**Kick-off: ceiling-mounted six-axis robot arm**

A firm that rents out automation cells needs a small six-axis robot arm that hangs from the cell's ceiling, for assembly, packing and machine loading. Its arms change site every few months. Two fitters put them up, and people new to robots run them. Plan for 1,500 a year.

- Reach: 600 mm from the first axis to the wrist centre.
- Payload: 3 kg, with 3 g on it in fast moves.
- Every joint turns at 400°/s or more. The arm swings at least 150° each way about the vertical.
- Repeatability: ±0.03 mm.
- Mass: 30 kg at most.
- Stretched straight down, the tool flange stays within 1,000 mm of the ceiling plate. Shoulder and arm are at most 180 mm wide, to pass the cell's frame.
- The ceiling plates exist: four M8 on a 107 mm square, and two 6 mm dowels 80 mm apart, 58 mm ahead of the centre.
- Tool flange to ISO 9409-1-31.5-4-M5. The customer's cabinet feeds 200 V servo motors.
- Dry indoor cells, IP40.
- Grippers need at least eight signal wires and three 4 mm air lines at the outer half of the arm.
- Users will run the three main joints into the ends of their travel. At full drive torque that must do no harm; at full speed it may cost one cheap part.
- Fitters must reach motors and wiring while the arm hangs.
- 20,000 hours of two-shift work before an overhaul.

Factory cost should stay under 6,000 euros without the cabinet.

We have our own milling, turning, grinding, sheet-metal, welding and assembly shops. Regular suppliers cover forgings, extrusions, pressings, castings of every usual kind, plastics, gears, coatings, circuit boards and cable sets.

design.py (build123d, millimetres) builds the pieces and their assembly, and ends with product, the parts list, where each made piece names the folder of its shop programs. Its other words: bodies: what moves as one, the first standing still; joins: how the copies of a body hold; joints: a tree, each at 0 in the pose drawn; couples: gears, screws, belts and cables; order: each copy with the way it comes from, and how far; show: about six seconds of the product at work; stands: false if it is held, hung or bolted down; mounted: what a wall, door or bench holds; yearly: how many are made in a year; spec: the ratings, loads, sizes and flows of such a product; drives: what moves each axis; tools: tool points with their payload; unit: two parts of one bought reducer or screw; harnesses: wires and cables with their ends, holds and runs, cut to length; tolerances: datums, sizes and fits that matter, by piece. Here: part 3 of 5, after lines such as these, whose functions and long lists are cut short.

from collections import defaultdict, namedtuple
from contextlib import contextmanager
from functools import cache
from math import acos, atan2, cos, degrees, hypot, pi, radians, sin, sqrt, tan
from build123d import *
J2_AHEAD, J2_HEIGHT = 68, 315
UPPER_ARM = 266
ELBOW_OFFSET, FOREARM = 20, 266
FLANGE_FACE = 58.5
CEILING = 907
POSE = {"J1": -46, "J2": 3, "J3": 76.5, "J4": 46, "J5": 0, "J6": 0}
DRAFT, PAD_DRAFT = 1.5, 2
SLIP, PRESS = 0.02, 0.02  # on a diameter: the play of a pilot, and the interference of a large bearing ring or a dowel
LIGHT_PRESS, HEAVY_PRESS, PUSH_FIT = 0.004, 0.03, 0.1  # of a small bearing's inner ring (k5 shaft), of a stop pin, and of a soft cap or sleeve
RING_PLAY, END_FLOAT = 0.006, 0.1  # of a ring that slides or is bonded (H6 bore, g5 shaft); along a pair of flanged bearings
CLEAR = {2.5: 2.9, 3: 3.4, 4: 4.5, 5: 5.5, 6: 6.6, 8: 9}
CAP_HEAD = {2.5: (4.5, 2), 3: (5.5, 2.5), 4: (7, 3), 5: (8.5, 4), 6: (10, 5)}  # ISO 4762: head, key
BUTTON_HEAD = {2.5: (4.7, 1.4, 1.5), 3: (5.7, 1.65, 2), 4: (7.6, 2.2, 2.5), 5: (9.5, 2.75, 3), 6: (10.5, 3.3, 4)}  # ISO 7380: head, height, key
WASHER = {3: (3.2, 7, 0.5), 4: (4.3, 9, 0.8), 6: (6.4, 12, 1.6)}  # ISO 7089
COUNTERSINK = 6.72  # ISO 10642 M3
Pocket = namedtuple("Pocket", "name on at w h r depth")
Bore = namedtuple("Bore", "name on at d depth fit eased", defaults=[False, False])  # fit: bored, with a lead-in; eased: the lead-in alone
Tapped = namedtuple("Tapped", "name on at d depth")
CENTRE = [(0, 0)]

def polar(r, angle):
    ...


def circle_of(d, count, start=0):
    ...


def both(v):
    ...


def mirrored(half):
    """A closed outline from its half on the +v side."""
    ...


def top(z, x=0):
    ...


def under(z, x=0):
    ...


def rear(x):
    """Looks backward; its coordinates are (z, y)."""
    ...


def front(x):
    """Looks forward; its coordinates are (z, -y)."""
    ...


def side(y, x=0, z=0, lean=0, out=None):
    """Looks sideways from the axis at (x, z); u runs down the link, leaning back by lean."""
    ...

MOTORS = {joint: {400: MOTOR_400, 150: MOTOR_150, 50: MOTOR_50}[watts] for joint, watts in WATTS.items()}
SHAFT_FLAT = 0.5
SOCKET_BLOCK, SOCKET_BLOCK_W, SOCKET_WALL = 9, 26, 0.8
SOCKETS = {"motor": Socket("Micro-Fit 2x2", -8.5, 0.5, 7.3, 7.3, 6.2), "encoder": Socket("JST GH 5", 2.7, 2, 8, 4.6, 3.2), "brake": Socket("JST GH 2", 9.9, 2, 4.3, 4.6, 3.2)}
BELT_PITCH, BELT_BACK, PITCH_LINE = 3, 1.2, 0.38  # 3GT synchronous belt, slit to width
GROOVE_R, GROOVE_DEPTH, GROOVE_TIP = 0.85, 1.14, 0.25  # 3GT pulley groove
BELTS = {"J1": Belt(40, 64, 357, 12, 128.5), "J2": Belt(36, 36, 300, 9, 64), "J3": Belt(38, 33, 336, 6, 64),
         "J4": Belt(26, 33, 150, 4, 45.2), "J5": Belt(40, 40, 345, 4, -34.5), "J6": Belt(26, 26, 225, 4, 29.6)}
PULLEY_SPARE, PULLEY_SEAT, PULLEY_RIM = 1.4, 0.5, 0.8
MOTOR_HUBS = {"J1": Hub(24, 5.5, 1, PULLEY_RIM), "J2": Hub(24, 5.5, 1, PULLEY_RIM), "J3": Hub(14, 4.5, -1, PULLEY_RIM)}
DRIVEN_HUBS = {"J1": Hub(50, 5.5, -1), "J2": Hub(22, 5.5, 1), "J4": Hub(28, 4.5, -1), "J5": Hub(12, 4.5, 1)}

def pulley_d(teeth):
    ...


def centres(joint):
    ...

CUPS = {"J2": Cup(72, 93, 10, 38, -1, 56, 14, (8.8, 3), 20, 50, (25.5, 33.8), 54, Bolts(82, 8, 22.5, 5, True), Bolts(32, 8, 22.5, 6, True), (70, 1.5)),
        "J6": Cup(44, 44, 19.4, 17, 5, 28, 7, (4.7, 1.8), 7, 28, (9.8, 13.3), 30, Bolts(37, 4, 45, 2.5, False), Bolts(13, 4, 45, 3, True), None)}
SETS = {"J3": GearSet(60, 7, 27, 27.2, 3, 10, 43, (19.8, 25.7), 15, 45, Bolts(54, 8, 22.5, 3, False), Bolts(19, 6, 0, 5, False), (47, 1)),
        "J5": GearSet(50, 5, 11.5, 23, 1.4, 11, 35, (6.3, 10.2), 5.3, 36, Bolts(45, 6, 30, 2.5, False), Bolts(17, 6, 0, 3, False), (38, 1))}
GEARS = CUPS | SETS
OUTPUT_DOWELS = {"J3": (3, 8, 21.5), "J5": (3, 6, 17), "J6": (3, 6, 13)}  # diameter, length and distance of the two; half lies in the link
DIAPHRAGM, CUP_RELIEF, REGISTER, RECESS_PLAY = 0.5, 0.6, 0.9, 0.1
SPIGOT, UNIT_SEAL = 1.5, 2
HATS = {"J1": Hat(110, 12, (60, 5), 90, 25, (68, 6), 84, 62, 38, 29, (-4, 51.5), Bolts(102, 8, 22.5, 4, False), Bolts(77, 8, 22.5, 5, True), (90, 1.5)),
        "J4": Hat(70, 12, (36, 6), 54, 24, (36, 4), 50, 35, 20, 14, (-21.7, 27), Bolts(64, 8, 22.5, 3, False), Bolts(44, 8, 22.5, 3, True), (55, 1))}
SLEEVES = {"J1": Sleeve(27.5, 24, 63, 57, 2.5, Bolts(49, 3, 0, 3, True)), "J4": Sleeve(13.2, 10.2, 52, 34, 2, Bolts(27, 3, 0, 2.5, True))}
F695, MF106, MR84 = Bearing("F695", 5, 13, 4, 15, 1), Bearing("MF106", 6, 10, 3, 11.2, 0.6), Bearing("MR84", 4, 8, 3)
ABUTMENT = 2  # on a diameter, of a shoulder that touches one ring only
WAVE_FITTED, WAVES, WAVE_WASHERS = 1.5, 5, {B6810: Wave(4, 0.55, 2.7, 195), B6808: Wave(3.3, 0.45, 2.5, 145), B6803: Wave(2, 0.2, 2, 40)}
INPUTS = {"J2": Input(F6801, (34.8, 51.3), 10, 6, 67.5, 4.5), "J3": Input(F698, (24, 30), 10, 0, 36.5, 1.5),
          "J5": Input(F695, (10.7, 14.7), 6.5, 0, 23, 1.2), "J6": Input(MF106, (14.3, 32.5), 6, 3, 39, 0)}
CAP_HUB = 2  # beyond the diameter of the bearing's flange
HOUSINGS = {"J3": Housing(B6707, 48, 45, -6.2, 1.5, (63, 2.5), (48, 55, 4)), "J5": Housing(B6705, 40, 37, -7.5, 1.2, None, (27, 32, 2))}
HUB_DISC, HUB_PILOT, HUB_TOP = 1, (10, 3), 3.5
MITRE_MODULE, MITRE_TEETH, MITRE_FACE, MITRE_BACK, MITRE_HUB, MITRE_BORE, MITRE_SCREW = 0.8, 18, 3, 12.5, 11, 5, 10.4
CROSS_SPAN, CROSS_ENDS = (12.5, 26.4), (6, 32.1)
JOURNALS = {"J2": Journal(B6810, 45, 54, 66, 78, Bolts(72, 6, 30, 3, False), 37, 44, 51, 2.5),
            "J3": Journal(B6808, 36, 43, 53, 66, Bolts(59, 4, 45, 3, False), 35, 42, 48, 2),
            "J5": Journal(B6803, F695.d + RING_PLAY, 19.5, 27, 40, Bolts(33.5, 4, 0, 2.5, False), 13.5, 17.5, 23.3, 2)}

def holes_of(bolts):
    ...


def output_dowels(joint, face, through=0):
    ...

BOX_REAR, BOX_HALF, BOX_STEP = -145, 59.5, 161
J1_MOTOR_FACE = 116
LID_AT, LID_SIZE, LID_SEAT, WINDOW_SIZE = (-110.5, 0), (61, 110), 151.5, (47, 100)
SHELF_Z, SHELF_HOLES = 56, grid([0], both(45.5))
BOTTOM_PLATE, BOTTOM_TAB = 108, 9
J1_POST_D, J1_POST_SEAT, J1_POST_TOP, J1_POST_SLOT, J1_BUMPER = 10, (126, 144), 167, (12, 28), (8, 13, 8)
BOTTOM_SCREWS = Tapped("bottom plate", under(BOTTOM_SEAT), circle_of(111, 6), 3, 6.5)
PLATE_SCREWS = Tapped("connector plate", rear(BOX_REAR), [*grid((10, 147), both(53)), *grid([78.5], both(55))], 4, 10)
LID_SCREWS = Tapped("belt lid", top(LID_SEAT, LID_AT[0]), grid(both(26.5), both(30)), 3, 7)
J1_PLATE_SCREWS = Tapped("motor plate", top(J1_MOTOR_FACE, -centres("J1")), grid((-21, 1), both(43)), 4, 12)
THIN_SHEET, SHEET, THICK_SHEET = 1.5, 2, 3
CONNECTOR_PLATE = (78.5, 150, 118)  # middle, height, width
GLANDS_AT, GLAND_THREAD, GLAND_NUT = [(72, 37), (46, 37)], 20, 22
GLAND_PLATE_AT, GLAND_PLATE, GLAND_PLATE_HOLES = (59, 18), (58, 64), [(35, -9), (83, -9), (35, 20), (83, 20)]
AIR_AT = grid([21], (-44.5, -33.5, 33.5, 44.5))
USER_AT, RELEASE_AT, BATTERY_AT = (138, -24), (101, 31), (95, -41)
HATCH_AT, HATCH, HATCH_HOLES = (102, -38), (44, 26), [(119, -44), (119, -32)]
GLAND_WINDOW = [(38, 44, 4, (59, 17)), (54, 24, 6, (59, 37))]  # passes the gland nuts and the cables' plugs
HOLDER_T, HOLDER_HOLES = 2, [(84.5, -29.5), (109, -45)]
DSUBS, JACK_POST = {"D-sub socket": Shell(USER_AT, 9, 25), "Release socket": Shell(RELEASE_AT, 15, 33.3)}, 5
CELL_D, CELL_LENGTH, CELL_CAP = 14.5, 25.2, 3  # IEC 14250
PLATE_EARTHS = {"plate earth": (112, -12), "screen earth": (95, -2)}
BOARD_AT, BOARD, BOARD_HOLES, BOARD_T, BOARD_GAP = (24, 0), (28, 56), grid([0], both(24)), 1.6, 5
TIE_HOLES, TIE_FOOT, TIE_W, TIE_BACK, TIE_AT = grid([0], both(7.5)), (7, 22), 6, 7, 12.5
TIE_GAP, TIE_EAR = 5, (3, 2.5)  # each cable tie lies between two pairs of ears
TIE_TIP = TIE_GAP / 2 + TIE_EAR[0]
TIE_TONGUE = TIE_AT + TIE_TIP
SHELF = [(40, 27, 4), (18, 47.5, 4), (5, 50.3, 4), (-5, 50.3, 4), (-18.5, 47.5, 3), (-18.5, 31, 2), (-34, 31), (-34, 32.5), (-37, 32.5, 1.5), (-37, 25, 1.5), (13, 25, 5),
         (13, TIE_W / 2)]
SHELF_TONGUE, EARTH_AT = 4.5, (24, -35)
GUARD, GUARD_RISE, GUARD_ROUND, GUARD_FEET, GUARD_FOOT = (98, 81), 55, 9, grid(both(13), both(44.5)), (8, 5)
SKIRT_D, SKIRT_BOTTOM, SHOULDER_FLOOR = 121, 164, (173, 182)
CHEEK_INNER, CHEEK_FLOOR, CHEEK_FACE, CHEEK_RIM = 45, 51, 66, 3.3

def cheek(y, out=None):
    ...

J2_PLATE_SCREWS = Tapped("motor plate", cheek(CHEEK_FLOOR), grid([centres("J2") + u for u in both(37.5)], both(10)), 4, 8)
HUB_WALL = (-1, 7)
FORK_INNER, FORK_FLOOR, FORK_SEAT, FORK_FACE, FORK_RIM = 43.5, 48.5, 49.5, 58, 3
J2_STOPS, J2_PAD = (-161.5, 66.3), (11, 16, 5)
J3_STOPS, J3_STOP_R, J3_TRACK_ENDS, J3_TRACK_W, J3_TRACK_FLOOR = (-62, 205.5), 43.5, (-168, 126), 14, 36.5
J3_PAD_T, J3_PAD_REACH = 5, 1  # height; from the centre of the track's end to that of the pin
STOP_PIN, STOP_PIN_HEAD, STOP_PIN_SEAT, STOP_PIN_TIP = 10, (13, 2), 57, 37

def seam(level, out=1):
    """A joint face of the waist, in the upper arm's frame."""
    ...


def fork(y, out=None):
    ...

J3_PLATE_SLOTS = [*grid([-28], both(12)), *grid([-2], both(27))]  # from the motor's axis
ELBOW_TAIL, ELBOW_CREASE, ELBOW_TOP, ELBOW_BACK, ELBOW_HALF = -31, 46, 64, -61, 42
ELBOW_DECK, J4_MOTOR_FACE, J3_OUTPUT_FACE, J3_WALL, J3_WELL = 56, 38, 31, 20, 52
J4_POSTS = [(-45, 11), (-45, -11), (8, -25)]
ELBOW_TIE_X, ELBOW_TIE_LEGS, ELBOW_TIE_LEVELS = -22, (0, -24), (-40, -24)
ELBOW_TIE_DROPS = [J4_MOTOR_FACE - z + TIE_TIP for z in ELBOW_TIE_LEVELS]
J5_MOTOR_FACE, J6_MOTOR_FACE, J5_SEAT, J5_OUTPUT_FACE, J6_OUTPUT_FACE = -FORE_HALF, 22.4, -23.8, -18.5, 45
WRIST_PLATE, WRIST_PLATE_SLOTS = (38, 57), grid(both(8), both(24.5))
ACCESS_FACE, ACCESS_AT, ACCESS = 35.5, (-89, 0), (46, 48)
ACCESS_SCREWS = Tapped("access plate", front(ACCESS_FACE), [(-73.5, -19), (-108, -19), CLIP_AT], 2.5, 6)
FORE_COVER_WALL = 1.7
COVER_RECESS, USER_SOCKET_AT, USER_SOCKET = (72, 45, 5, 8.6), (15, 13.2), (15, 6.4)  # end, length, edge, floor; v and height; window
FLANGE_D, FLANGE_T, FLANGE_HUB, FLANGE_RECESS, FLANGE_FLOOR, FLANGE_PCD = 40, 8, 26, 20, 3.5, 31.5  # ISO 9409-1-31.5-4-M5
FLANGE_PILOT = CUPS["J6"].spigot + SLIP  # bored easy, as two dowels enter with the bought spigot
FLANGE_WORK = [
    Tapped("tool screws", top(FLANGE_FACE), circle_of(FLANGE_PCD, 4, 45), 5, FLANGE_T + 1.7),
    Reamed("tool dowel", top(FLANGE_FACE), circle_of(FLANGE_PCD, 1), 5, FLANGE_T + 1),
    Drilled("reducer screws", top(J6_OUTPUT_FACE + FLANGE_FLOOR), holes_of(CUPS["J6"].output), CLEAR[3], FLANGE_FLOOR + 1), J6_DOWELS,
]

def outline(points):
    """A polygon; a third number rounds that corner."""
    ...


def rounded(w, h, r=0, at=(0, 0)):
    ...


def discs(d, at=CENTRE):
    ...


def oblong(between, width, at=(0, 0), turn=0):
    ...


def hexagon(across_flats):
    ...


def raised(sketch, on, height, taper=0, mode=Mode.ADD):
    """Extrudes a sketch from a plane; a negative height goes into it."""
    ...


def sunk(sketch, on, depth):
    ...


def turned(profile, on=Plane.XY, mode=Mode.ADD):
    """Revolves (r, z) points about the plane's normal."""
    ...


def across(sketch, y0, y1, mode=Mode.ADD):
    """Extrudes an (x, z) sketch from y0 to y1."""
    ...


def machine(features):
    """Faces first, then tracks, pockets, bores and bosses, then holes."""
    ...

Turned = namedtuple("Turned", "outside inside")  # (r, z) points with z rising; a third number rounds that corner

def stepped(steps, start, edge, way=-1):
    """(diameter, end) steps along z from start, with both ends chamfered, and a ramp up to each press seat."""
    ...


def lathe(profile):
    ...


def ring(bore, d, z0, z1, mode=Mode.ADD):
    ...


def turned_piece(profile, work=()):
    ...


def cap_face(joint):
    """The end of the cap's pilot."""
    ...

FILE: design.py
def shaft_profile(joint):
    """Each flanged bearing is pressed on from its own end, by its inner ring, up to a shoulder."""
    def pair(bearing, span):
        seat = bearing.bore + LIGHT_PRESS
        return [(seat, span[0] + bearing.width), (bearing.bore + ABUTMENT, span[1] - bearing.width), (seat, span[1])]

    if joint == "cross":
        return Turned(stepped([(MITRE_BORE - SLIP, CROSS_SPAN[0]), *pair(F695, CROSS_SPAN), (MITRE_BORE - SLIP, CROSS_ENDS[1])], CROSS_ENDS[0], 0.3), [])
    gear, shaft = GEARS[joint], INPUTS[joint]
    cam, tail = (shaft.seat - SLIP, shaft.span[0]), (pulley_bore(joint) - SLIP, shaft.end)
    if joint in CUPS:
        return Turned(stepped([cam, *pair(shaft.bearing, shaft.span), tail], gear.cam[0] + 0.2, 0.3), [])
    pilot = [(MR84.bore - RING_PLAY, HUB_TOP + 0.4), (shaft.bearing.bore, gear.cam_hub - 1), (shaft.seat + ABUTMENT, gear.cam_hub)]
    return Turned(stepped([*pilot, cam, (shaft.bearing.bore + LIGHT_PRESS, shaft.span[1]), tail], 0, 0.3), [])


def shaft_flats(joint):
    """Diameter, start and end of the flats that carry the torque."""
    if joint == "cross":
        return [(MITRE_BORE, CROSS_ENDS[0] - 4, CROSS_SPAN[0] - 0.3), (MITRE_BORE, CROSS_SPAN[1] + 0.3, CROSS_ENDS[1] + 4)]
    gear, shaft = GEARS[joint], INPUTS[joint]
    cam = (gear.cam[0] - 5, shaft.span[0]) if joint in CUPS else (gear.cam_hub, shaft.span[0] + 4)
    return [(shaft.seat, *cam), (pulley_bore(joint), shaft.span[1] + 0.3, shaft.end + 4)]


def shaft_work(joint):
    return [Pocket("flat", front(d / 2 + 0.5), [((z0 + z1) / 2, 0)], z1 - z0, 14, 3.2, SHAFT_FLAT + 0.5) for d, z0, z1 in shaft_flats(joint)]


def shaft_end_hole(joint):
    return Tapped("cam screw", under(CUPS[joint].cam[0] + 0.2), CENTRE, INPUTS[joint].screw, 2 * INPUTS[joint].screw + 0.5)


def make_input_shaft(joint):
    return turned_piece(shaft_profile(joint), shaft_work(joint) + ([shaft_end_hole(joint)] if joint in CUPS else []))


def make_cross_shaft():
    return turned_piece(shaft_profile("cross"), shaft_work("cross"))


def stop_pin_profile():
    head, thick = STOP_PIN_HEAD
    return Turned(stepped([(STOP_PIN - SLIP, FORK_INNER - STOP_PIN_SEAT), (STOP_PIN + HEAVY_PRESS, 0), (head, thick)], STOP_PIN_TIP - STOP_PIN_SEAT, 0.3), [])


def make_stop_pin():
    return turned_piece(stop_pin_profile())


def stop_post_profile():
    neck, _, length = J1_BUMPER
    return Turned(stepped([(J1_POST_D + HEAVY_PRESS, J1_POST_TOP - length), (neck, J1_POST_TOP)], J1_POST_SEAT[0], 0.5), [])


def make_stop_post():
    return turned_piece(stop_post_profile())


def flange_profile():
    back, floor = FLANGE_FACE - FLANGE_T, J6_OUTPUT_FACE + FLANGE_FLOOR
    return Turned(stepped([(FLANGE_HUB, back), (FLANGE_D, FLANGE_FACE)], J6_OUTPUT_FACE, 0.5),
                  stepped([(FLANGE_PILOT, floor), (FLANGE_RECESS, FLANGE_FACE)], J6_OUTPUT_FACE, 0.3, 1))


def make_tool_flange():
    return turned_piece(flange_profile(), FLANGE_WORK)


# ================================================================ sheet pieces
Blank = namedtuple("Blank", "sketch t tapped", defaults=[()])  # tapped: (thread, spots)


def pierced(shape, *openings):
    with BuildSketch() as sketch:
        add(shape)
        for opening in openings:
            add(opening, mode=Mode.SUBTRACT)
    return sketch.sketch


def plate(blank):
    with BuildPart() as part:
        raised(blank.sketch, Plane.XY, blank.t)
        for d, spots in blank.tapped:
            sunk(discs(d, spots), top(blank.t), blank.t)
    return part.part


def bottom_plate_blank():
    with BuildSketch() as shape:
        Circle(BOTTOM_PLATE / 2)
        add(discs(BOTTOM_TAB, BOTTOM_SCREWS.at))
        fillet(shape.vertices().filter_by(lambda corner: Vector(corner).length < BOTTOM_PLATE / 2 + 0.1), BOTTOM_TAB)
    return Blank(pierced(shape.sketch, discs(CLEAR[3], BOTTOM_SCREWS.at)), THICK_SHEET)


def make_bottom_plate():
    return plate(bottom_plate_blank())


def dsub_screws(shell, at=(0, 0)):
    return [(at[0], at[1] + v) for v in both(shell.pitch / 2)]


def connector_plate_blank():
    middle, high, wide = CONNECTOR_PLATE
    sketch = pierced(rounded(high, wide, 2, (middle, 0)), discs(CLEAR[4], PLATE_SCREWS.at), *[rounded(*part) for part in GLAND_WINDOW], discs(8.4, AIR_AT),
                     discs(18.4, [BATTERY_AT]), *[rounded(11.4, shell.pitch - 4.5, 2, shell.at) for shell in DSUBS.values()])
    posts = [hole for shell in DSUBS.values() for hole in dsub_screws(shell, shell.at)]
    return Blank(sketch, THICK_SHEET, [(3, [*GLAND_PLATE_HOLES, *HATCH_HOLES, *HOLDER_HOLES, *posts]), (4, list(PLATE_EARTHS.values()))])


def make_connector_plate():
    return plate(connector_plate_blank())


def gland_plate_blank():
    return Blank(pierced(rounded(*GLAND_PLATE, 5, GLAND_PLATE_AT), discs(GLAND_THREAD + 0.4, GLANDS_AT), discs(CLEAR[3], GLAND_PLATE_HOLES)), SHEET)


def make_gland_plate():
    return plate(gland_plate_blank())


def battery_hatch_blank():
    return Blank(pierced(rounded(*HATCH, 3, HATCH_AT), discs(CLEAR[3], HATCH_HOLES)), THIN_SHEET)


def make_battery_hatch():
    return plate(battery_hatch_blank())


def belt_lid_blank():
    return Blank(rounded(*LID_SIZE, 6.5), THICK_SHEET)


def make_belt_lid():
    with BuildPart() as part:
        add(plate(belt_lid_blank()))
        with Locations(*[(*spot, THICK_SHEET) for spot in LID_SCREWS.at]):
            CounterSinkHole(CLEAR[3] / 2, COUNTERSINK / 2, THICK_SHEET + 1, 90)
    return part.part


def access_plate_blank():
    return Blank(pierced(rounded(*ACCESS, 3, ACCESS_AT), discs(CLEAR[2.5], ACCESS_SCREWS.at)), 1)


def make_access_plate():
    return plate(access_plate_blank())


def motor_screws(motor):
    return circle_of(motor.pcd, motor.screws, 45)


def motor_plate_blank(joint):
    """Slotted along x, so that the motor slides to tension its belt."""
    motor, shift = MOTORS[joint], centres(joint)
    more = []
    if joint == "J1":
        shape = outline(mirrored([(-31, 33, 3), (-28, 49, 3), (8, 49, 3), (12, 33, 3), (31, 31, 3)]))
        slots, d = J1_PLATE_SCREWS.at, 4
    elif joint == "J2":
        shape, slots, d = rounded(89, 60, 19), [(u - shift, v) for u, v in J2_PLATE_SCREWS.at], 4
    elif joint == "J3":
        shape, slots, d = outline(mirrored([(-34, 22, 3), (-12, 32, 4), (3, 32, 3), (21, 16.5, 3)])), J3_PLATE_SLOTS, 3
    elif joint == "J4":
        shape = outline([(19, 19, 3), (-19, 19), (-63, 16, 3), (-63, -16, 3), (-12, -19), (-9, -31, 3), (4, -31, 3), (7, -19), (19, -19, 3)])
        slots, d = [(x + ELBOW_OFFSET - shift, y) for x, y in J4_POSTS], 3
        more = [oblong(2, SLEEVES["J4"].d + 3, (-shift, 0))]
    else:
        u, v = WRIST_PLATE[0] / 2, WRIST_PLATE[1] / 2
        shape, slots, d = outline(mirrored([(-u, 22, 2), (-13, v, 2), (13, v, 2), (u, 22, 2)])), WRIST_PLATE_SLOTS, 3
    return Blank(pierced(shape, discs(motor.pilot + 0.3), *more, *[oblong(2, CLEAR[d], at) for at in slots]), motor.plate, [(motor.screw, motor_screws(motor))])


def make_motor_plate(joint):
    return plate(motor_plate_blank(joint))


def tie_seat(tip, way=1):
    """One edge of a tongue's end, with its two ears."""
    (long, high), edge = TIE_EAR, TIE_W / 2
    steps = [(2 * TIE_TIP, edge), (2 * TIE_TIP, edge + high), (long + TIE_GAP, edge + high), (long + TIE_GAP, edge), (long, edge), (long, edge + high), (0, edge + high)]
    return [(tip - way * back, v) for back, v in steps]


def tie_blank(length):
    u, v = TIE_FOOT[0] / 2, TIE_FOOT[1] / 2
    tip = tie_seat(length) if length > TIE_AT else [(length, TIE_W / 2)]
    return Blank(pierced(outline(mirrored([(-u, v, 2), (u, v, 2), (u, TIE_W / 2), *tip])), discs(CLEAR[3], TIE_HOLES)), THIN_SHEET)


def make_tie_strap():
    return plate(tie_blank(TIE_TONGUE))


def tongue(back, height, t, y=0, way=1):
    """A tie tongue bent up from a sheet on z = 0, inner radius t; its outer face lies at x = back, toward way."""
    with BuildSketch() as bend:
        with Locations((back - way * 2 * t, 2 * t)):
            Circle(2 * t)
            Circle(t, mode=Mode.SUBTRACT)
        add(rounded(2 * t, 2 * t, at=(back - way * t, t)), mode=Mode.INTERSECT)
    across(bend.sketch, y - TIE_W / 2, y + TIE_W / 2)
    raised(outline([(u, v - y, *r) for u, v, *r in mirrored([(2 * t, TIE_W / 2), *tie_seat(height)])]), front(back), -way * t)


def make_tie_bracket():
    with BuildPart() as part:
        add(plate(tie_blank(TIE_BACK - 2 * THIN_SHEET)))
        tongue(TIE_BACK, TIE_TONGUE, THIN_SHEET)
    return part.part

def shelf_blank(end):
    tip = tie_seat(end, -1) if end < 0 else [(end, TIE_W / 2)]
    board = [(BOARD_AT[0] + u, v) for u, v in BOARD_HOLES]
    return Blank(pierced(outline(mirrored([*SHELF, *tip])), discs(CLEAR[4], SHELF_HOLES)), THICK_SHEET, [(3, board + GUARD_FEET), (4, [EARTH_AT])])


def make_harness_shelf():
    with BuildPart() as part:
        add(plate(shelf_blank(SHELF_TONGUE + 2 * THICK_SHEET)))
        tongue(SHELF_TONGUE, TIE_TONGUE, THICK_SHEET, way=-1)
    return part.part


def elbow_bracket_blank(ends):
    """Seen from the motor plate's underside, so that v is -y."""
    root, legs = ELBOW_TIE_X - 2 * THICK_SHEET - 2, []
    for y, end in zip(ELBOW_TIE_LEGS, ends):
        tip = tie_seat(end) if end > 0 else [(end, TIE_W / 2)]
        legs += [(u, -y - v, *r) for u, v, *r in mirrored([(root, TIE_W / 2), *tip])]
    shape = outline([(-50, -16, 2), (root, -16, 2), *legs[:-1], (-39, legs[-1][1], 2), (-50, 16, 2)])
    return Blank(pierced(shape, discs(CLEAR[3], J4_POSTS[:2])), THICK_SHEET)


def make_elbow_bracket():
    with BuildPart() as part:
        add(plate(elbow_bracket_blank([ELBOW_TIE_X - 2 * THICK_SHEET] * 2)))
        for y, drop in zip(ELBOW_TIE_LEGS, ELBOW_TIE_DROPS):
            tongue(ELBOW_TIE_X, drop, THICK_SHEET, -y)
    return part.part


def make_stop_pad():
    with BuildPart() as part:
        extrude(rounded(*J2_PAD[:2], 2), J2_PAD[2], taper=PAD_DRAFT)
    return part.part


def make_track_pad():
    """Fills the track's round end; its hollow face cradles the stop pin."""
    r = J3_TRACK_W / 2
    with BuildPart() as part:
        extrude(discs(J3_TRACK_W - PUSH_FIT), J3_PAD_T, taper=PAD_DRAFT)
        for relief in (discs(STOP_PIN + 0.4, [(J3_PAD_REACH + 0.2, 0)]), rounded(2 * r, 2 * r, at=(r, 0))):
            extrude(relief, J3_PAD_T, taper=-PAD_DRAFT, mode=Mode.SUBTRACT)
    return part.part


def make_battery_board():
    return plate(Blank(pierced(rounded(*BOARD), discs(3.2, BOARD_HOLES)), BOARD_T))


# ================================================================ bought units
RUN = 0.06  # running play on a diameter


def motor_section(motor):
    """The frame's square, relieved at the corners for the screws."""
    edge = motor.pcd / sqrt(8) - CAP_HEAD[motor.screw][0] / 2 - 0.6
    half = motor.frame / 2
    corner = [(half, edge, 2), (edge, edge, 3), (edge, half, 2)]
    return outline(mirrored([*corner, *[(-u, v, r) for u, v, r in corner[::-1]]]))


def socket_face(motor, socket):
    return Plane((motor.cap / 2 + socket.rise, socket.at, -motor.stator - motor.brake - SOCKET_BLOCK / 2), (0, 1, 0), (1, 0, 0))


def make_stator(motor):
    with BuildPart() as part:
        raised(pierced(rounded(motor.frame, motor.frame, motor.screw + 1), discs(CLEAR[motor.screw], circle_of(motor.pcd, 4, 45))), Plane.XY, -motor.flange)
        raised(motor_section(motor), top(-motor.flange), motor.flange - motor.stator)
        raised(discs(motor.pilot), Plane.XY, motor.plate - 0.5)
        ring(0, motor.shaft + RUN, -motor.stator, motor.plate, Mode.SUBTRACT)
        ring(0, motor.frame / 2 + 1, 3 - motor.stator, -motor.flange, Mode.SUBTRACT)
    return part.part


def make_rotor(motor):
    tail = -motor.stator - motor.brake
    with BuildPart() as part:
        ring(0, motor.shaft, tail - 13, motor.reach)
        ring(0, motor.frame / 2, 4 - motor.stator, -motor.flange - 1)
        ring(0, 0.7 * motor.frame, tail + 2.5, tail + 4.5)
        ring(0, motor.cap - 8, tail - 13, tail - 12)
        raised(rounded(motor.reach, motor.shaft, at=(motor.reach / 2 + motor.plate, 0)), front(motor.shaft / 2 - SHAFT_FLAT), 1, mode=Mode.SUBTRACT)
    return part.part


def make_brake(motor):
    tail = -motor.stator - motor.brake
    with BuildPart() as part:
        raised(motor_section(motor), top(tail), motor.brake)
        ring(0, motor.shaft + 1, tail, -motor.stator, Mode.SUBTRACT)
        ring(0, 0.7 * motor.frame + 1, tail + 2.4, tail + 4.6, Mode.SUBTRACT)
    return part.part


def make_encoder(motor):
    tail = -motor.stator - motor.brake
    mouth = socket_face(motor, SOCKETS["motor"]).origin.X
    with BuildPart() as part:
        raised(discs(motor.cap), top(tail), -motor.encoder)
        raised(rounded(mouth, SOCKET_BLOCK_W, at=(mouth / 2, 0)), top(tail), -SOCKET_BLOCK)
        ring(0, motor.shaft + 1, tail - 11, tail, Mode.SUBTRACT)
        ring(0, motor.cap - 4, tail - motor.encoder + 2, tail - 10.5, Mode.SUBTRACT)
        for socket in SOCKETS.values():
            raised(rounded(socket.w + 2 * SOCKET_WALL, socket.h + 2 * SOCKET_WALL), socket_face(motor, socket), -socket.depth)
            sunk(rounded(socket.w, socket.h), socket_face(motor, socket), socket.depth)
    return part.part


def race_of(joint):
    """Diameter, level and half diagonal of a reducer's crossed rollers."""
    if joint in HATS:
        return HATS[joint].race, 7, 2.5
    return CUPS[joint].race, *CUPS[joint].rollers


def rollers(joint, more=0.0, mode=Mode.ADD):
    d, z, half = race_of(joint)
    turned([(d / 2 + u, z + v) for u, v in circle_of(2 * (half + more), 4)], mode=mode)


def make_rollers(joint):
    with BuildPart() as part:
        rollers(joint)
    return part.part


def seal(joint, mode=Mode.ADD):
    d = race_of(joint)[0]
    start = HATS[joint].flange_t - UNIT_SEAL if joint in HATS else max(-CUPS[joint].nose, 0)
    ring(d, d + 2 * UNIT_SEAL, start, start + UNIT_SEAL, mode)


def make_lip_seal(joint):
    with BuildPart() as part:
        seal(joint)
    return part.part


def make_shaft_seal(bore, d, width):
    """Drawn free: its rim and its lip are each a little tight."""
    lip, rim = (bore - PUSH_FIT) / 2, (d + PUSH_FIT) / 2
    with BuildPart() as part:
        turned([(lip + 0.5, 0), (rim, 0), (rim, width), (lip + 0.5, width), (lip, 0.6 * width), (lip, 0.4 * width)])
    return part.part


def o_ring_groove(size, face, way):
    bore, cord = size
    ring(bore - 0.3 * cord, bore + 2.3 * cord, face, face + way * 0.8 * cord, Mode.SUBTRACT)


def make_circular_spline(joint):
    with BuildPart() as part:
        if joint in HATS:
            hat = HATS[joint]
            ring(hat.flex + 2, hat.race, 3.5, hat.flange_t + 0.5)
            ring(hat.flex + RUN, hat.small, hat.flange_t + 0.5, hat.length)
            ring(hat.shaft + RUN, hat.small_pilot[0] - SLIP, hat.length - 3.5, hat.length + hat.small_pilot[1])
        else:
            cup = CUPS[joint]
            ring(cup.race + RUN, cup.body - SLIP, -cup.nose, cup.race_t + 0.5)
            ring(cup.flex + RUN, cup.body - SLIP, cup.race_t + 0.5, cup.length)
            if joint == "J6":
                sunk(discs(5, holes_of(cup.fixed)), top(cup.length - cup.flange_t), cup.nose)
                sunk(discs(CLEAR[cup.fixed.d], holes_of(cup.fixed)), top(cup.length), cup.flange_t)
            else:
                ring(cup.body - 1, cup.flange, cup.length - cup.flange_t, cup.length)
                o_ring_groove(cup.o_ring, cup.length, -1)
            machine([Bore("recess", top(cup.length), CENTRE, cup.recess, cup.length - cap_face(joint) + 0.5, True)])
            seal(joint, Mode.SUBTRACT)
        rollers(joint, RUN / 2, Mode.SUBTRACT)
        tap(unit_threads(joint)[0])
    return part.part


def make_flexspline(joint):
    with BuildPart() as part:
        if joint in HATS:
            hat = HATS[joint]
            ring(hat.shaft + RUN, hat.flange_pilot[0] - SLIP, -hat.flange_pilot[1], 0)
            ring(hat.shaft + RUN, hat.flange, 0, 3)
            ring(hat.race + RUN, hat.flange, 3, hat.flange_t)
            ring(hat.flex - 1, hat.flex, 3, hat.length - 4)
            sunk(discs(CLEAR[hat.outer.d], holes_of(hat.outer)), top(hat.flange_t), hat.flange_t)
            o_ring_groove(hat.o_ring, 0, 1)
            seal(joint, Mode.SUBTRACT)
        else:
            cup = CUPS[joint]
            ring(0, cup.spigot - SLIP, -SPIGOT, 0)
            ring(0, cup.race, 0, cup.race_t)
            ring(0, cup.flex, cup.race_t - DIAPHRAGM, cup.race_t)
            ring(cup.flex - 1, cup.flex, cup.race_t, cup.cam[1])
            if joint in OUTPUT_DOWELS:
                d, length, _ = OUTPUT_DOWELS[joint]
                sunk(discs(d + SLIP, output_dowels(joint, under(0)).at), under(0), length / 2 + 0.5)
        rollers(joint, RUN / 2, Mode.SUBTRACT)
        tap(unit_threads(joint)[1])
    return part.part


def make_spline_ring(joint):
    """A gear set's circular spline."""
    gear = SETS[joint]
    seat = gear.length - gear.flange_t
    with BuildPart() as part:
        ring(gear.flex + RUN, gear.flange - SLIP, seat, gear.length)
        sunk(discs(gear.recess), top(gear.length), REGISTER + RECESS_PLAY)
        sunk(discs(CLEAR[gear.fixed.d], holes_of(gear.fixed)), top(gear.length), gear.flange_t)
        o_ring_groove(gear.o_ring, seat, 1)
        o_ring_groove(gear.o_ring, gear.length, -1)
    return part.part


def make_spline_cup(joint):
    """A gear set's flexspline."""
    gear = SETS[joint]
    with BuildPart() as part:
        ring(gear.spigot, gear.boss, 0, gear.boss_t)
        ring(gear.spigot, gear.flex, CUP_RELIEF, CUP_RELIEF + DIAPHRAGM)
        ring(gear.flex - 1, gear.flex, CUP_RELIEF, gear.cam[1])
        sunk(discs(CLEAR[gear.output.d], holes_of(gear.output)), top(gear.boss_t), gear.boss_t)
        sunk(discs(OUTPUT_DOWELS[joint][0] + SLIP, output_dowels(joint, top(0)).at), top(gear.boss_t), gear.boss_t)
    return part.part


def unit_threads(joint):
    """The tapped holes of a reducer's circular spline and of its flexspline."""
    holes = lambda on, bolts, depth: [Tapped("", on, holes_of(bolts), bolts.d, depth)] * bolts.tapped
    if joint in SETS:
        return [], []
    if joint in CUPS:
        cup = CUPS[joint]
        return holes(top(cup.length), cup.fixed, cup.flange_t), holes(under(0), cup.output, cup.race_t)
    hat, sleeve = HATS[joint], SLEEVES[joint].bolts
    inner = holes(top(hat.length), hat.inner, 11)
    if joint == "J1":
        return inner, holes(under(-hat.flange_pilot[1]), sleeve, 7)
    return inner + holes(top(hat.length + hat.small_pilot[1]), sleeve, 6), []


def tap(threads):
    for hole in threads:
        sunk(discs(hole.d, hole.at), hole.on, hole.depth)


def d_bore(d):
    return pierced(discs(d), rounded(2, d, at=(d / 2 - SHAFT_FLAT + 1 + SLIP, 0)))


def make_wave_generator(joint):
    with BuildPart() as part:
        if joint in HATS:
            hat = HATS[joint]
            ring(hat.bore, hat.shaft - SLIP, *hat.ends)
            ring(hat.bore, hat.shaft + 8, 3 + RUN, hat.length - 3.5 - RUN)
            ring(hat.bore, hat.flex - 1 - RUN, hat.length - 11, hat.length - 4)
            end, width = (hat.ends[1], 2 * 20) if joint == "J1" else (hat.ends[0], 2 * 11)
            raised(rounded(width, hat.shaft, at=(end, 0)), front(hat.shaft / 2 - SHAFT_FLAT), 1, mode=Mode.SUBTRACT)
        else:
            gear, shaft = GEARS[joint], INPUTS[joint]
            ring(0, gear.flex - 1 - RUN, *gear.cam)
            if joint in SETS:
                ring(0, shaft.seat + 4, gear.cam_hub, gear.cam[0])
            if shaft.span[0] < gear.cam[1]:  # dished round the cap's hub
                ring(0, shaft.bearing.flange + CAP_HUB + 1, shaft.span[0] - 0.5, gear.cam[1], Mode.SUBTRACT)
            ring(0, ring_split(shaft.bearing) - RUN, gear.cam[0], shaft.span[0])
            sunk(d_bore(shaft.seat), top(shaft.span[0]), shaft.span[0])
    return part.part


def pulley_half(joint):
    return (BELTS[joint].width + PULLEY_SPARE) / 2


def pulley_bore(joint):
    return HATS[joint].shaft if joint in HATS else MITRE_BORE if joint == "J6" else INPUTS[joint].bearing.bore


def set_screw_size(joint):
    return (4, 5) if joint in ("J1", "J2") else (3, 3)


def set_screw_planes(joint, hub):
    """Two radial planes through the hub, a quarter turn apart; the first looks out of the shaft's flat."""
    return [Plane((0, 0, hub.way * (pulley_half(joint) + hub.rim + hub.length / 2)), (0, 0, 1), (*polar(1, angle), 0)) for angle in (0, 90)]


def hub_threads(joint, hub, bore):
    return [Tapped("", plane.offset(hub.d / 2), CENTRE, set_screw_size(joint)[0], (hub.d - bore) / 2 + 0.6) for plane in set_screw_planes(joint, hub)] if hub else []


def hub_and_bore(joint, hub, bore):
    if hub:
        ring(0, hub.d, 0, hub.way * (pulley_half(joint) + hub.rim + hub.length))
        tap(hub_threads(joint, hub, bore))
    sunk(discs(bore) if hub else d_bore(bore), top(20), 40)


def toothed(teeth, phase=0.5):
    """A 3GT pulley's section: round grooves between radiused tips."""
    r = pulley_d(teeth) / 2
    groove, tip, apart = r - GROOVE_DEPTH + GROOVE_R, r - GROOVE_TIP, GROOVE_R + GROOVE_TIP
    mouth = degrees(acos((groove ** 2 + tip ** 2 - apart ** 2) / (2 * groove * tip)))
    with BuildSketch() as sketch:
        with BuildLine():
            for k in range(teeth):
                angle, flanks = 360 * (k + phase) / teeth, []
                for edge in (angle - mouth, angle + mouth):
                    centre, land = Vector(polar(tip, edge)), Vector(polar(r, edge))
                    flanks.append(centre + (Vector(polar(groove, angle)) - centre) * GROOVE_TIP / apart)
                    ThreePointArc(land, centre + (land + flanks[-1] - centre * 2).normalized() * GROOVE_TIP, flanks[-1])
                ThreePointArc(flanks[0], polar(r - GROOVE_DEPTH, angle), flanks[1])
                ThreePointArc(land, polar(r, angle + 180 / teeth), polar(r, angle + 360 / teeth - mouth))
        make_face()
    return sketch.sketch


def make_motor_pulley(joint):
    belt, bore, hub, half = BELTS[joint], MOTORS[joint].shaft + SLIP, MOTOR_HUBS.get(joint), pulley_half(joint)
    with BuildPart() as part:
        raised(toothed(belt.driver, (belt.length // BELT_PITCH + belt.driven + 1) % 2 / 2), top(-half), 2 * half)
        for way in both(1):
            ring(0, pulley_d(belt.driver) + 3.5, way * half, way * (half + PULLEY_RIM))
        hub_and_bore(joint, hub, bore)
    return part.part


def pulley_level(joint):
    """The belt's middle plane, along the reducer's z."""
    face = {"J1": SHOULDER_FLOOR[0], "J2": HUB_WALL[1], "J3": J3_OUTPUT_FACE, "J4": ELBOW_TOP, "J5": J5_OUTPUT_FACE, "J6": 0}[joint]
    return abs(BELTS[joint].plane - face)


def make_driven_pulley(joint):
    """Its shaft ends toward +z. Beside a ball bearing it has a seat for the inner ring, and is recessed round the bearing's cap."""
    bore, hub, half = pulley_bore(joint), DRIVEN_HUBS.get(joint), pulley_half(joint)
    with BuildPart() as part:
        raised(toothed(BELTS[joint].driven), top(-half), 2 * half)
        if joint in GEARS:
            seat = (CROSS_SPAN if joint == "J6" else INPUTS[joint].span)[1] - pulley_level(joint)
            if seat > -half:
                ring(0, INPUTS[joint].bearing.flange + CAP_HUB + 1, -half, seat + PULLEY_SEAT, Mode.SUBTRACT)
            ring(bore, bore + 2, seat, seat + PULLEY_SEAT)
        hub_and_bore(joint, hub, bore)
    return part.part


def belt_teeth(joint):
    """The teeth's centres, a pitch apart along the pitch line from the driven pulley's far side."""
    belt, span, sink = BELTS[joint], centres(joint), PITCH_LINE + GROOVE_DEPTH - GROOVE_R
    large, small = [pulley_d(teeth) / 2 + PITCH_LINE for teeth in (belt.driven, belt.driver)]
    leave, half = degrees(acos((large - small) / span)), belt.length / 2
    start, end = radians(180 - leave) * large, half - radians(leave) * small
    on_driven = lambda along: Vector(polar(large - sink, 180 - degrees(along / large)))
    on_driver = lambda along: Vector(polar(small - sink, degrees((half - along) / small))) + (span, 0)
    spots = []
    for k in range(belt.length // BELT_PITCH):
        round_loop = BELT_PITCH * (k + (belt.driven + 1) % 2 / 2)
        along = min(round_loop, belt.length - round_loop)
        share = min(max((along - start) / (end - start), 0), 1)
        spot = on_driven(min(along, start)) * (1 - share) + on_driver(max(along, end)) * share
        spots.append((spot.X, spot.Y if round_loop <= half else -spot.Y))
    return spots


def make_belt(joint):
    belt, span = BELTS[joint], centres(joint)

    def loop(more):
        large, small = pulley_d(belt.driven) / 2 + more, pulley_d(belt.driver) / 2 + more
        u, v = polar(1, degrees(acos((large - small) / span)))
        with BuildSketch() as sketch:
            with BuildLine():
                ThreePointArc((large * u, large * v), (-large, 0), (large * u, -large * v))
                Line((large * u, -large * v), (span + small * u, -small * v))
                ThreePointArc((span + small * u, -small * v), (span + small, 0), (span + small * u, small * v))
                Line((span + small * u, small * v), (large * u, large * v))
            make_face()
        return sketch.sketch

    with BuildPart() as part:
        with BuildSketch(top(-belt.width / 2)):
            add(pierced(loop(BELT_BACK), loop(SLIP)))
            add(discs(2 * GROOVE_R - SLIP, belt_teeth(joint)))
        extrude(amount=belt.width)
    return part.part


def tooth_flank(module, teeth, backlash):
    """Radius and half angle of an involute tooth at its root, foot, middle and tip."""
    pitch = module * teeth / 2
    base = pitch * cos(radians(20))
    involute = lambda r: tan(acos(min(base / r, 1))) - acos(min(base / r, 1))
    thick = module * pi / 2 - backlash
    radii = pitch - 1.25 * module, max(base, pitch - 0.85 * module), pitch, pitch + module
    return [(r, degrees(thick / (2 * pitch) + involute(pitch) - involute(r))) for r in radii]


def mitre_threads():
    return [Tapped("", front(MITRE_HUB / 2), [(MITRE_SCREW, 0)], 3, (MITRE_HUB - MITRE_BORE) / 2 + 0.6)]


def make_mitre_gear():
    """The apex of its pitch cone is the origin."""
    pitch = MITRE_MODULE * MITRE_TEETH / 2
    cone = pitch * sqrt(2)
    inner = 1 - MITRE_FACE / cone
    flank = [((r - cone) / sqrt(2), r * sin(radians(half))) for r, half in tooth_flank(MITRE_MODULE, MITRE_TEETH * sqrt(2), 0.08)]
    root = flank[0][0]
    flank[0] = (root - 0.1, flank[0][1])
    heel = [Vector(pitch + h, way * w, pitch - h) for way in (1, -1) for h, w in flank[::way]]
    with BuildPart() as tooth:
        loft([Face(Wire.make_polygon([point * k for point in heel])) for k in (0.998, inner + 0.002)], ruled=True)
    with BuildPart() as part:
        r, z = pitch + root, pitch - root
        turned([(MITRE_BORE / 2, z * inner + 0.4), (r * inner - 0.4, z * inner + 0.4), (r * inner, z * inner), (r, z), (r - 0.5, z + 0.5), (MITRE_HUB / 2, z + 0.5),
                (MITRE_HUB / 2, MITRE_BACK - 0.3), (3.4, MITRE_BACK - 0.3), (3.4, MITRE_BACK), (MITRE_BORE / 2, MITRE_BACK)])
        with PolarLocations(0, MITRE_TEETH):
            add(tooth.part)
        tap(mitre_threads())
    return part.part


def ring_split(bearing):
    return bearing.bore + max(2.2, (bearing.d - bearing.bore) / 3)


def ball_row(bearing, more=0.0, mode=Mode.ADD):
    d = ring_split(bearing)
    turned([(d / 2 + u, bearing.width / 2 + v) for u, v in circle_of((bearing.d - bearing.bore) / 4 + more, 4)], mode=mode)


def make_inner_ring(bearing):
    with BuildPart() as part:
        ring(bearing.bore, ring_split(bearing), 0, bearing.width)
        ball_row(bearing)
    return part.part


def make_outer_ring(bearing):
    with BuildPart() as part:
        ring(ring_split(bearing) + RUN, bearing.d, 0, bearing.width)
        ball_row(bearing, RUN, Mode.SUBTRACT)
        if bearing.flange:
            ring(bearing.d - 1, bearing.flange, 0, bearing.flange_t)
    return part.part


def make_spacer(bore, d, length):
    with BuildPart() as part:
        ring(bore, d, 0, length)
    return part.part


def make_wave_washer(bearing):
    """Drawn at its free height."""
    width, thick, free, _ = WAVE_WASHERS[bearing]
    r, swing = bearing.d / 2 - 0.3 - width / 2, (free - thick) / 2
    strip = lambda angle: Rot(0, 0, angle) * (Plane.XZ * rounded(width, thick, at=(r, WAVE_FITTED / 2 + swing * cos(radians(WAVES * angle)))))
    with BuildPart() as part:
        for start in (0, 180):
            loft([strip(start + 9 * k) for k in range(21)])
    return part.part


def make_o_ring(bore, cord):
    with BuildPart() as part:
        Torus((bore + cord) / 2, cord / 2)
    return part.part


def make_gland(bore):
    with BuildPart() as part:
        turned([(0, -9), (GLAND_THREAD / 2, -9), (GLAND_THREAD / 2, 0), (12, 0), (12, 1), (10, 1), (10, 19), (10.8, 19), (10.3, 22), (8, 25), (0, 25)])
        raised(hexagon(GLAND_NUT), top(1), 3.5)
        raised(hexagon(GLAND_NUT), top(8.5), 11)
        ring(0, bore, -9, 25, Mode.SUBTRACT)
    return part.part


def make_lock_nut(d, across_flats, thick):
    with BuildPart() as part:
        raised(pierced(hexagon(across_flats), discs(d)), Plane.XY, thick)
    return part.part


def make_air_union():
    with BuildPart() as part:
        turned([(0, -8), (4, -8), (4, 0), (4.5, 0), (4.5, 9), (3, 9), (3, 10), (4.5, 10), (4.5, 11), (0, 11)])
        raised(hexagon(10), Plane.XY, 3)
        ring(0, 4, 2, 11, Mode.SUBTRACT)
        ring(0, 2.5, -8, 2, Mode.SUBTRACT)
    return part.part


def make_air_elbow(reach):
    """Its stud points to -z, its tube socket to +x."""
    with BuildPart() as part:
        turned([(0, -3.3), (2.5, -3.3), (2.5, 0), (4, 0), (4, reach + 4), (0, reach + 4)])
        raised(discs(7.5, [(reach, 0)]), front(0), 8)
        ring(0, 2.4, -3.3, reach + 2, Mode.SUBTRACT)
        raised(discs(2.5, [(reach, 0)]), front(0), 8, mode=Mode.SUBTRACT)
    return part.part


def dsub_shell(shell, less=0):
    half = shell.pitch / 2 - less
    return outline(mirrored([(less - 4, half - 5.1, 2 - less), (4 - less, half - 3.9, 2 - less)]))


def dsub_pins(shell):
    """The long row, then the short one."""
    return [(u, 2.77 * (k - (count - 1) / 2)) for u, count in ((1.4, shell.pins // 2 + 1), (-1.4, shell.pins // 2)) for k in range(count)]


def make_dsub_socket(shell):
    with BuildPart() as part:
        raised(pierced(rounded(12.5, shell.pitch + 6, 1), discs(3.2, dsub_screws(shell))), Plane.XY, 1)
        raised(dsub_shell(shell), top(1), 6)
        raised(rounded(10.7, shell.pitch - 5.7, 2), Plane.XY, -5)
        sunk(discs(1.1, dsub_pins(shell)), top(7), 5)
    return part.part


def make_dust_cap():
    with BuildPart() as part:
        raised(rounded(11, 19, 2.5), top(3), 7.5)
        raised(dsub_shell(DSUBS["D-sub socket"], PUSH_FIT / 2), top(3), 4, mode=Mode.SUBTRACT)
    return part.part


def make_shorting_plug():
    shell = DSUBS["Release socket"]
    half = shell.pitch / 2
    with BuildPart() as part:
        raised(outline(mirrored([(3, half - 3), (1 + JACK_POST, half - 3), (1 + JACK_POST, half + 3), (12, half + 3), (13, half - 2.5), (24, half - 4.5, 2)])), front(-6), 12)
        raised(discs(3, dsub_screws(shell)), top(2.8), 31.2)
        raised(dsub_shell(shell), top(3), 4, mode=Mode.SUBTRACT)
    return part.part


def make_battery_holder():
    with BuildPart() as part:
        raised(battery_hatch_blank().sketch, Plane.XY, HOLDER_T)
        raised(discs(18, [BATTERY_AT]), Plane.XY, -CELL_CAP - CELL_LENGTH - 0.8)
        sunk(discs(CELL_D + 0.4, [BATTERY_AT]), top(HOLDER_T), CELL_CAP + CELL_LENGTH)
        sunk(discs(16, [BATTERY_AT]), top(HOLDER_T), CELL_CAP)
        with Locations(*[(*spot, HOLDER_T) for spot in HOLDER_HOLES]):
            CounterSinkHole(CLEAR[3] / 2, COUNTERSINK / 2, HOLDER_T + 1, 90)
    return part.part


def make_battery_cap():
    with BuildPart() as part:
        raised(discs(16), Plane.XY, -CELL_CAP)
        sunk(rounded(12, 1.6), Plane.XY, 1.2)
    return part.part


def make_lamp():
    with BuildPart() as part:
        turned([(0, -7), (4, -7), (4, 0), (5, 0), (5, 6, 4.5), (0, 6)])
        sunk(rounded(6, 4.6), under(-7), 4.6)
    return part.part


def make_user_socket():
    with BuildPart() as part:
        raised(rounded(USER_SOCKET[0] + 1.5, USER_SOCKET[1] + 1.2, 0.5), top(0.1), 7)
        raised(rounded(*[size - 0.1 for size in USER_SOCKET]), top(0.1), -6)
        edge, behind = USER_SOCKET[0] / 2, -0.5 - FORE_COVER_WALL - 0.2
        for way in both(1):  # sprung ears that catch behind the cover's wall
            across(outline([(way * u, z) for u, z in ((edge - 0.3, behind), (edge + 0.5, behind), (edge - 0.3, -5.5))]), -2, 2)
            sunk(rounded(0.7, 8, at=(way * (edge - 1), 0)), top(0.1), 5.2)
        sunk(rounded(12.9, 4.4), top(7.1), 4)
        sunk(rounded(10.3, 3.1), under(-5.9), 2.7)
    return part.part


def make_tube_clip():
    """Holds two 4 mm air tubes along the forearm."""
    with BuildPart() as part:
        raised(pierced(rounded(18, 7, 1.5), discs(CLEAR[2.5])), Plane.XY, 1.5)
        for u in (-9, 3.5):
            raised(pierced(rounded(8, 13, 2.5, (4, -3)), discs(4, [(4.5, -0.3), (4.5, -5.7)])), front(u), 5.5)
    return part.part


def make_standoff(across_flats, height, depth):
    with BuildPart() as part:
        raised(hexagon(across_flats), Plane.XY, height)
        raised(discs(3), Plane.XY, -5)
        sunk(discs(3), top(height), depth)
    return part.part


def make_hole_plug(d):
    r = d / 2 + PUSH_FIT
    with BuildPart() as part:
        turned([(0, 0), *[corner for z in (0, 1.7, 3.4) for corner in ((r - 0.3, z), (r, z + 1.1), (r, z + 1.6))], (0, 5)])
    return part.part


def make_toothed_washer(d):
    bore, _, thick = WASHER[d]
    with BuildPart() as part:
        raised(pierced(discs(2 * d), discs(bore), discs(0.3 * d, circle_of(1.9 * d, 9))), Plane.XY, thick)
    return part.part


def make_cap_screw(d, length):
    head, key = CAP_HEAD[d]
    with BuildPart() as part:
        turned([(0, -length), (0.38 * d, -length), (d / 2, 0.12 * d - length), (d / 2, 0), (head / 2, 0), (head / 2, 0.9 * d), (0.45 * head, d), (0, d)])
        sunk(hexagon(key), top(d), 0.55 * d)
    return part.part


def make_button_screw(d, length):
    head, high, key = BUTTON_HEAD[d]
    with BuildPart() as part:
        turned([(0, -length), (0.38 * d, -length), (d / 2, 0.12 * d - length), (d / 2, 0), (head / 2, 0), (head / 2, 0.15 * high), (0.46 * head, 0.4 * high), (0.23 * head, high), (0, high)])
        sunk(hexagon(key), top(high), 0.6 * high)
    return part.part


def make_sunk_screw(d, length):
    with BuildPart() as part:
        turned([(0, -length), (0.4 * d, -length), (d / 2, 0.1 * d - length), (d / 2, (d - COUNTERSINK) / 2), (COUNTERSINK / 2, 0), (0, 0)])
        sunk(hexagon(2), Plane.XY, 1.3)
    return part.part


def make_set_screw(d, length):
    with BuildPart() as part:
        turned([(0, -length), (0.38 * d, -length), (d / 2, 0.12 * d - length), (d / 2, 0), (0, 0)])
        sunk(hexagon(d / 2), Plane.XY, d / 2)
    return part.part


def make_dowel(d, length):
    with BuildPart() as part:
        lathe(Turned(stepped([(d, length)], 0, 0.3), []))
    return part.part


BASE = Pos(0, 0, CEILING) * Rot(180, 0, 0)
SHOULDER = BASE * Rot(0, 0, POSE["J1"])
ARM = SHOULDER * Pos(J2_AHEAD, 0, J2_HEIGHT) * Rot(0, -POSE["J2"], 0)
ELBOW = ARM * Pos(0, 0, UPPER_ARM) * Rot(0, 90 - POSE["J3"], 0)
FORE = ELBOW * Pos(-ELBOW_OFFSET, 0, FOREARM) * Rot(0, 0, POSE["J4"])
WRIST = FORE * Rot(0, -POSE["J5"], 0)
TOOL = WRIST * Rot(0, 0, POSE["J6"])
FLIP = Rot(180, 0, 0)
LINKS = ["base", "shoulder", "upper arm", "elbow", "forearm", "wrist", "flange"]


def on(frame, plane, u=0, v=0, turn=0):
    return frame * plane.location * Pos(u, v) * Rot(0, 0, turn)


def point(frame, x=0, y=0, z=0):
    return [round(c, 3) for c in (frame * Pos(x, y, z)).position]


def heading(frame, x=0, y=0, z=1):
    return [round(c, 6) for c in (frame * Pos(x, y, z)).position - frame.position]


WAIST, PANEL = on(ARM, seam(0)), on(BASE, rear(BOX_REAR))
REDUCER_AT = {"J1": on(BASE, under(SHOULDER_FLOOR[0])), "J2": on(SHOULDER, cheek(HUB_WALL[1])), "J3": on(ARM, fork(J3_OUTPUT_FACE)),
              "J4": on(ELBOW, top(ELBOW_TOP, -ELBOW_OFFSET)), "J5": on(FORE, side(J5_OUTPUT_FACE)), "J6": on(WRIST, under(J6_OUTPUT_FACE))}
OUTPUT_AT = {"J1": on(SHOULDER, under(SHOULDER_FLOOR[0])), "J2": on(ARM, side(HUB_WALL[1])), "J3": on(ELBOW, side(J3_OUTPUT_FACE)),
             "J4": on(FORE, top(ELBOW_TOP - FOREARM)), "J5": on(WRIST, side(J5_OUTPUT_FACE)), "J6": on(TOOL, under(J6_OUTPUT_FACE))}
MOTOR_AT = {"J1": on(BASE, top(J1_MOTOR_FACE, -centres("J1"))), "J2": on(SHOULDER, cheek(CHEEK_FLOOR), centres("J2")), "J3": on(ARM, fork(FORK_SEAT), centres("J3")),
            "J4": on(ELBOW, top(J4_MOTOR_FACE, centres("J4") - ELBOW_OFFSET)), "J5": on(FORE, side(J5_MOTOR_FACE), centres("J5")), "J6": on(FORE, side(J6_MOTOR_FACE), centres("J6"))}
SOCKETS_TURN = {"J1": 180, "J2": 90, "J3": 90, "J4": 180, "J5": -90, "J6": -90}
JOURNAL_AT = {"J2": on(SHOULDER, cheek(0, -1)), "J3": on(ARM, fork(0, -1)), "J5": on(FORE, side(0, out=1))}

# ================================================================ assembly, step by step
# Screws and set screws of links and drives go in with thread locker, which also seals those that pass a grease room;
# the J6 reducer's seat takes liquid gasket. Neither is drawn
PLACES, BODIES, JOINS, ORDER, COPY, EARTHS = defaultdict(list), defaultdict(list), [], [], {}, {}
BENCHES = [ORDER]
UP, DOWN = (0, 0, 1), (0, 0, -1)


def carrier(joint):
    return LINKS[int(joint[1]) - 1]


def moved(joint):
    return LINKS[int(joint[1])]


def motor_link(joint):
    return "forearm" if joint == "J6" else carrier(joint)


def copy(piece, body, place):
    PLACES[piece].append(place)
    BODIES[body].append(f"{piece}-{len(PLACES[piece])}")
    return BODIES[body][-1]


def put(copies, frame, travel, way=UP):
    BENCHES[-1].append({"put": copies, "from": heading(frame, *way), "travel": travel} if BENCHES[-1] else {"put": copies})


def fit(piece, body, place, travel=30, way=UP, join=None):
    """One copy comes along its own z axis."""
    name = copy(piece, body, place)
    put([name], place, travel, way)
    if join:
        JOINS.append([name, *join])
    return name


def thread_in(piece, body, place, *moves):
    """One copy that is led in round a corner."""
    BENCHES[-1].append({"put": [copy(piece, body, place)], "path": [heading(place, *move) for move in moves]})
    return BODIES[body][-1]


@contextmanager
def aside(name, frame, travel, way=UP, off_seat=None):
    """A sub-assembly that is built on a bench and then fitted; it may come in off its seat, and be pushed onto it."""
    BENCHES.append([])
    yield
    steps = BENCHES.pop()
    BENCHES[-1].append({"group": name, "steps": steps})
    if off_seat:
        BENCHES[-1].append({"put": ["@" + name], "path": [heading(frame, *off_seat), heading(frame, *Vector(way) * travel)]})
    else:
        put(["@" + name], frame, travel, way)


def screws(kind, d, length, body, frame, spots, grip, washers=False, deep=0):
    if washers:
        put([copy(f"Washer M{d}", body, frame * Pos(*spot, grip)) for spot in spots], frame, deep + 6)
        grip += WASHER[d][2]
    names = [copy(f"{kind} screw M{d}x{length}", body, frame * Pos(*spot, grip)) for spot in spots]
    put(names, frame, deep + length + 2)
    return names


def screw_down(kind, length, body, link, holes, grip, washers=False):
    return screws(kind, holes.d, length, body, on(link, holes.on), holes.at, grip, washers)


def fit_pulley(joint, piece, body, place, hub, shaft, bore):
    """Two set screws hold a hub. A D-bore is driven by its flat, and retaining compound takes up its play."""
    name = fit(piece, body, place, join=None if hub else (shaft, "glue"))
    if hub:
        d, length = set_screw_size(joint)
        for plane, seat in zip(set_screw_planes(joint, hub), (bore / 2 - SHAFT_FLAT, bore / 2)):
            fit(f"Set screw M{d}x{length}", body, on(place, plane.offset(seat + length)), hub.d / 2)
    return name


def earth_screw(key, body, place, d, length):
    """Holds a ring terminal only; its toothed washer bites into bare metal."""
    fit(f"Toothed washer M{d}", body, place, 6)
    COPY[key], = screws("Button", d, length, body, place, CENTRE, WASHER[d][2])
    EARTHS[key] = place


def dowels(body, frame, spots, host, d=4, length=8, deep=4):
    names = [copy(f"Dowel {d}x{length}", body, frame * Pos(*spot, -deep)) for spot in spots]
    put(names, frame, length + 2)
    JOINS.extend([name, host, "press"] for name in names)
    return names


def ball_bearing(bearing, place, outer_body, inner_body, shaft=None, seat=None):
    """It comes from -z. Either it is pressed onto the shaft by its inner ring, or it is bonded into the seat with retaining compound; the other ring slides."""
    outer, inner = copy(f"Bearing {bearing.name} outer ring", outer_body, place), copy(f"Bearing {bearing.name} inner ring", inner_body, place)
    put([outer, inner], place, 30, DOWN)
    JOINS.append([inner, shaft, "press"] if shaft else [outer, seat, "glue"])
    return outer


def shaft_in_pair(shaft, body, holder, link, bearing, frame, span):
    """The first bearing goes onto the shaft, the holder over it, and the second bearing up to the shaft's collar."""
    name = fit(shaft, body, frame)
    ball_bearing(bearing, frame * Pos(0, 0, span[0]), link, body, name)
    fit(holder, link, frame, 45)
    ball_bearing(bearing, frame * Pos(0, 0, span[1]) * FLIP, link, body, name)


def driven_pulley(joint, body, frame):
    shaft = "J6 cross shaft-1" if joint == "J6" else f"{joint} input shaft-1"
    COPY[joint, "pulley"] = fit_pulley(joint, f"{joint} driven pulley", body, frame * Pos(0, 0, pulley_level(joint)), DRIVEN_HUBS.get(joint), shaft, pulley_bore(joint))


def mitre_gear(body, place):
    COPY[body] = fit("Mitre gear", body, place, 15, DOWN)
    fit("Set screw M3x3", body, on(place, front(MITRE_BORE / 2 - SHAFT_FLAT + 3), MITRE_SCREW), 8)


def reducer(joint, travel=50, way=UP):
    """The bought unit; a cup unit's wave generator comes later, on its shaft."""
    fixed, output = ("flexspline", "circular spline") if joint == "J4" else ("circular spline", "flexspline")
    at = REDUCER_AT[joint]
    parts = [copy(f"{joint} {fixed}", carrier(joint), at), copy(f"{joint} {output}", moved(joint), OUTPUT_AT[joint]), copy(f"{joint} crossed rollers", carrier(joint), at)]
    parts.append(copy(f"{joint} lip seal", moved(joint) if joint == "J1" else carrier(joint), at))
    if joint in HATS:
        parts.append(copy(f"{joint} wave generator", f"{joint} input", at))
    put(parts, at, travel, way)


def o_ring(joint):
    bore, cord = (GEARS | HATS)[joint].o_ring
    level, way = (0.3 * cord, DOWN) if joint in HATS else (GEARS[joint].length - 0.3 * cord, UP)
    fit(f"O-ring {bore}x{cord}", moved(joint) if joint == "J1" else carrier(joint), REDUCER_AT[joint] * Pos(0, 0, level), 30, way)


def hollow_reducer(joint, pulley_side, sleeve_at):
    sleeve = SLEEVES[joint]
    reducer(joint)
    o_ring(joint)
    driven_pulley(joint, f"{joint} input", pulley_side)
    fit(f"{joint} cable sleeve", moved(joint), sleeve_at, sleeve.length + 5)
    screws("Button", sleeve.bolts.d, 8 if joint == "J1" else 6, moved(joint), sleeve_at, holes_of(sleeve.bolts), sleeve.flange_t)

def wave_generator(joint):
    at, screw, body = REDUCER_AT[joint], INPUTS[joint].screw, f"{joint} input"
    fit(f"{joint} wave generator", body, at, 20, DOWN)
    screws("Button", screw, 2 * screw, body, on(at, under(CUPS[joint].cam[0])), CENTRE, 0, True)


def input_cartridge(joint):
    """Cap, two flanged bearings, shaft and wave generator; at J6 that would hide the cap's screws, and comes later."""
    at, shaft, body = REDUCER_AT[joint], INPUTS[joint], f"{joint} input"
    with aside(f"{joint} input", at, 50, DOWN if joint == "J6" else UP):
        shaft_in_pair(f"{joint} input shaft", body, f"{joint} bearing cap", carrier(joint), shaft.bearing, at, shaft.span)
        if joint == "J6":
            mitre_gear(body, WRIST)
        else:
            wave_generator(joint)


def gear_set(joint, cup_screw):
    """All goes in through the cheek: the housing with its bearing, the output hub, ring and cup, and the cam on its shaft."""
    gear, housing, shaft = SETS[joint], HOUSINGS[joint], INPUTS[joint]
    at, output, link, body = REDUCER_AT[joint], OUTPUT_AT[joint], carrier(joint), f"{joint} input"
    with aside(f"{joint} gear housing", at, 40):
        name = fit(f"{joint} gear housing", link, at)
        ball_bearing(housing.bearing, at * Pos(0, 0, -HUB_DISC - housing.bearing.width), link, moved(joint), seat=name)
        if joint == "J5":
            fit("J5 lip seal", link, at * Pos(0, 0, housing.tip + 0.3), 10, DOWN, (name, "press"))
    with aside(f"{joint} output hub", output, 40):
        ball_bearing(MR84, output * Pos(0, 0, HUB_TOP) * FLIP, moved(joint), body, seat=fit(f"{joint} output hub", moved(joint), output))
    fit("O-ring {}x{}".format(*gear.o_ring), link, at * Pos(0, 0, gear.length - gear.flange_t + 0.3 * gear.o_ring[1]))
    put([copy(f"{joint} circular spline", link, at), copy(f"{joint} flexspline", moved(joint), output)], at, 40)
    screws("Cap", gear.output.d, cup_screw, moved(joint), output, holes_of(gear.output), gear.boss_t, deep=gear.length)
    o_ring(joint)
    with aside(f"{joint} input", at, 50):
        name = fit(f"{joint} input shaft", body, at)
        fit(f"{joint} wave generator", body, at, join=(name, "glue"))
        cap = fit(f"{joint} bearing cap", link, at)
        JOINS.append([ball_bearing(shaft.bearing, at * Pos(0, 0, shaft.span[1]) * FLIP, link, body, name), cap, "glue"])


def ring_grip(joint):
    return HOUSINGS[joint].flange_t + SETS[joint].flange_t + INPUTS[joint].cap_t


def input_pulley(joint):
    driven_pulley(joint, f"{joint} input", REDUCER_AT[joint])


def floating_journal(joint):
    """The bearing is pressed onto the journal by its inner ring; its outer ring then slides into the link by hand, against a wave washer."""
    j, at, cross = JOURNALS[joint], JOURNAL_AT[joint], "J6 cross shaft"
    level = j.shoulder - j.bearing.width
    fit(f"Wave washer {j.bearing.name}", moved(joint), at * Pos(0, 0, level - WAVE_FITTED), 40)
    with aside(f"{joint} journal", at, 40):
        if joint == "J5":
            shaft_in_pair(cross, cross, "J5 journal", carrier(joint), F695, at, CROSS_SPAN)
        else:
            fit(f"{joint} journal", carrier(joint), at)
        ball_bearing(j.bearing, at * Pos(0, 0, level), moved(joint), carrier(joint), f"{joint} journal-1")
        if joint == "J5":
            mitre_gear(cross, at)
            driven_pulley("J6", cross, at)


def journal_liner(joint):
    fit(f"{joint} journal liner", carrier(joint), JOURNAL_AT[joint], join=(f"{joint} journal-1", "press"))


def motor_pulley(joint):
    return f"Motor pulley {BELTS[joint].driver}T" + " narrow" * (joint == "J5")
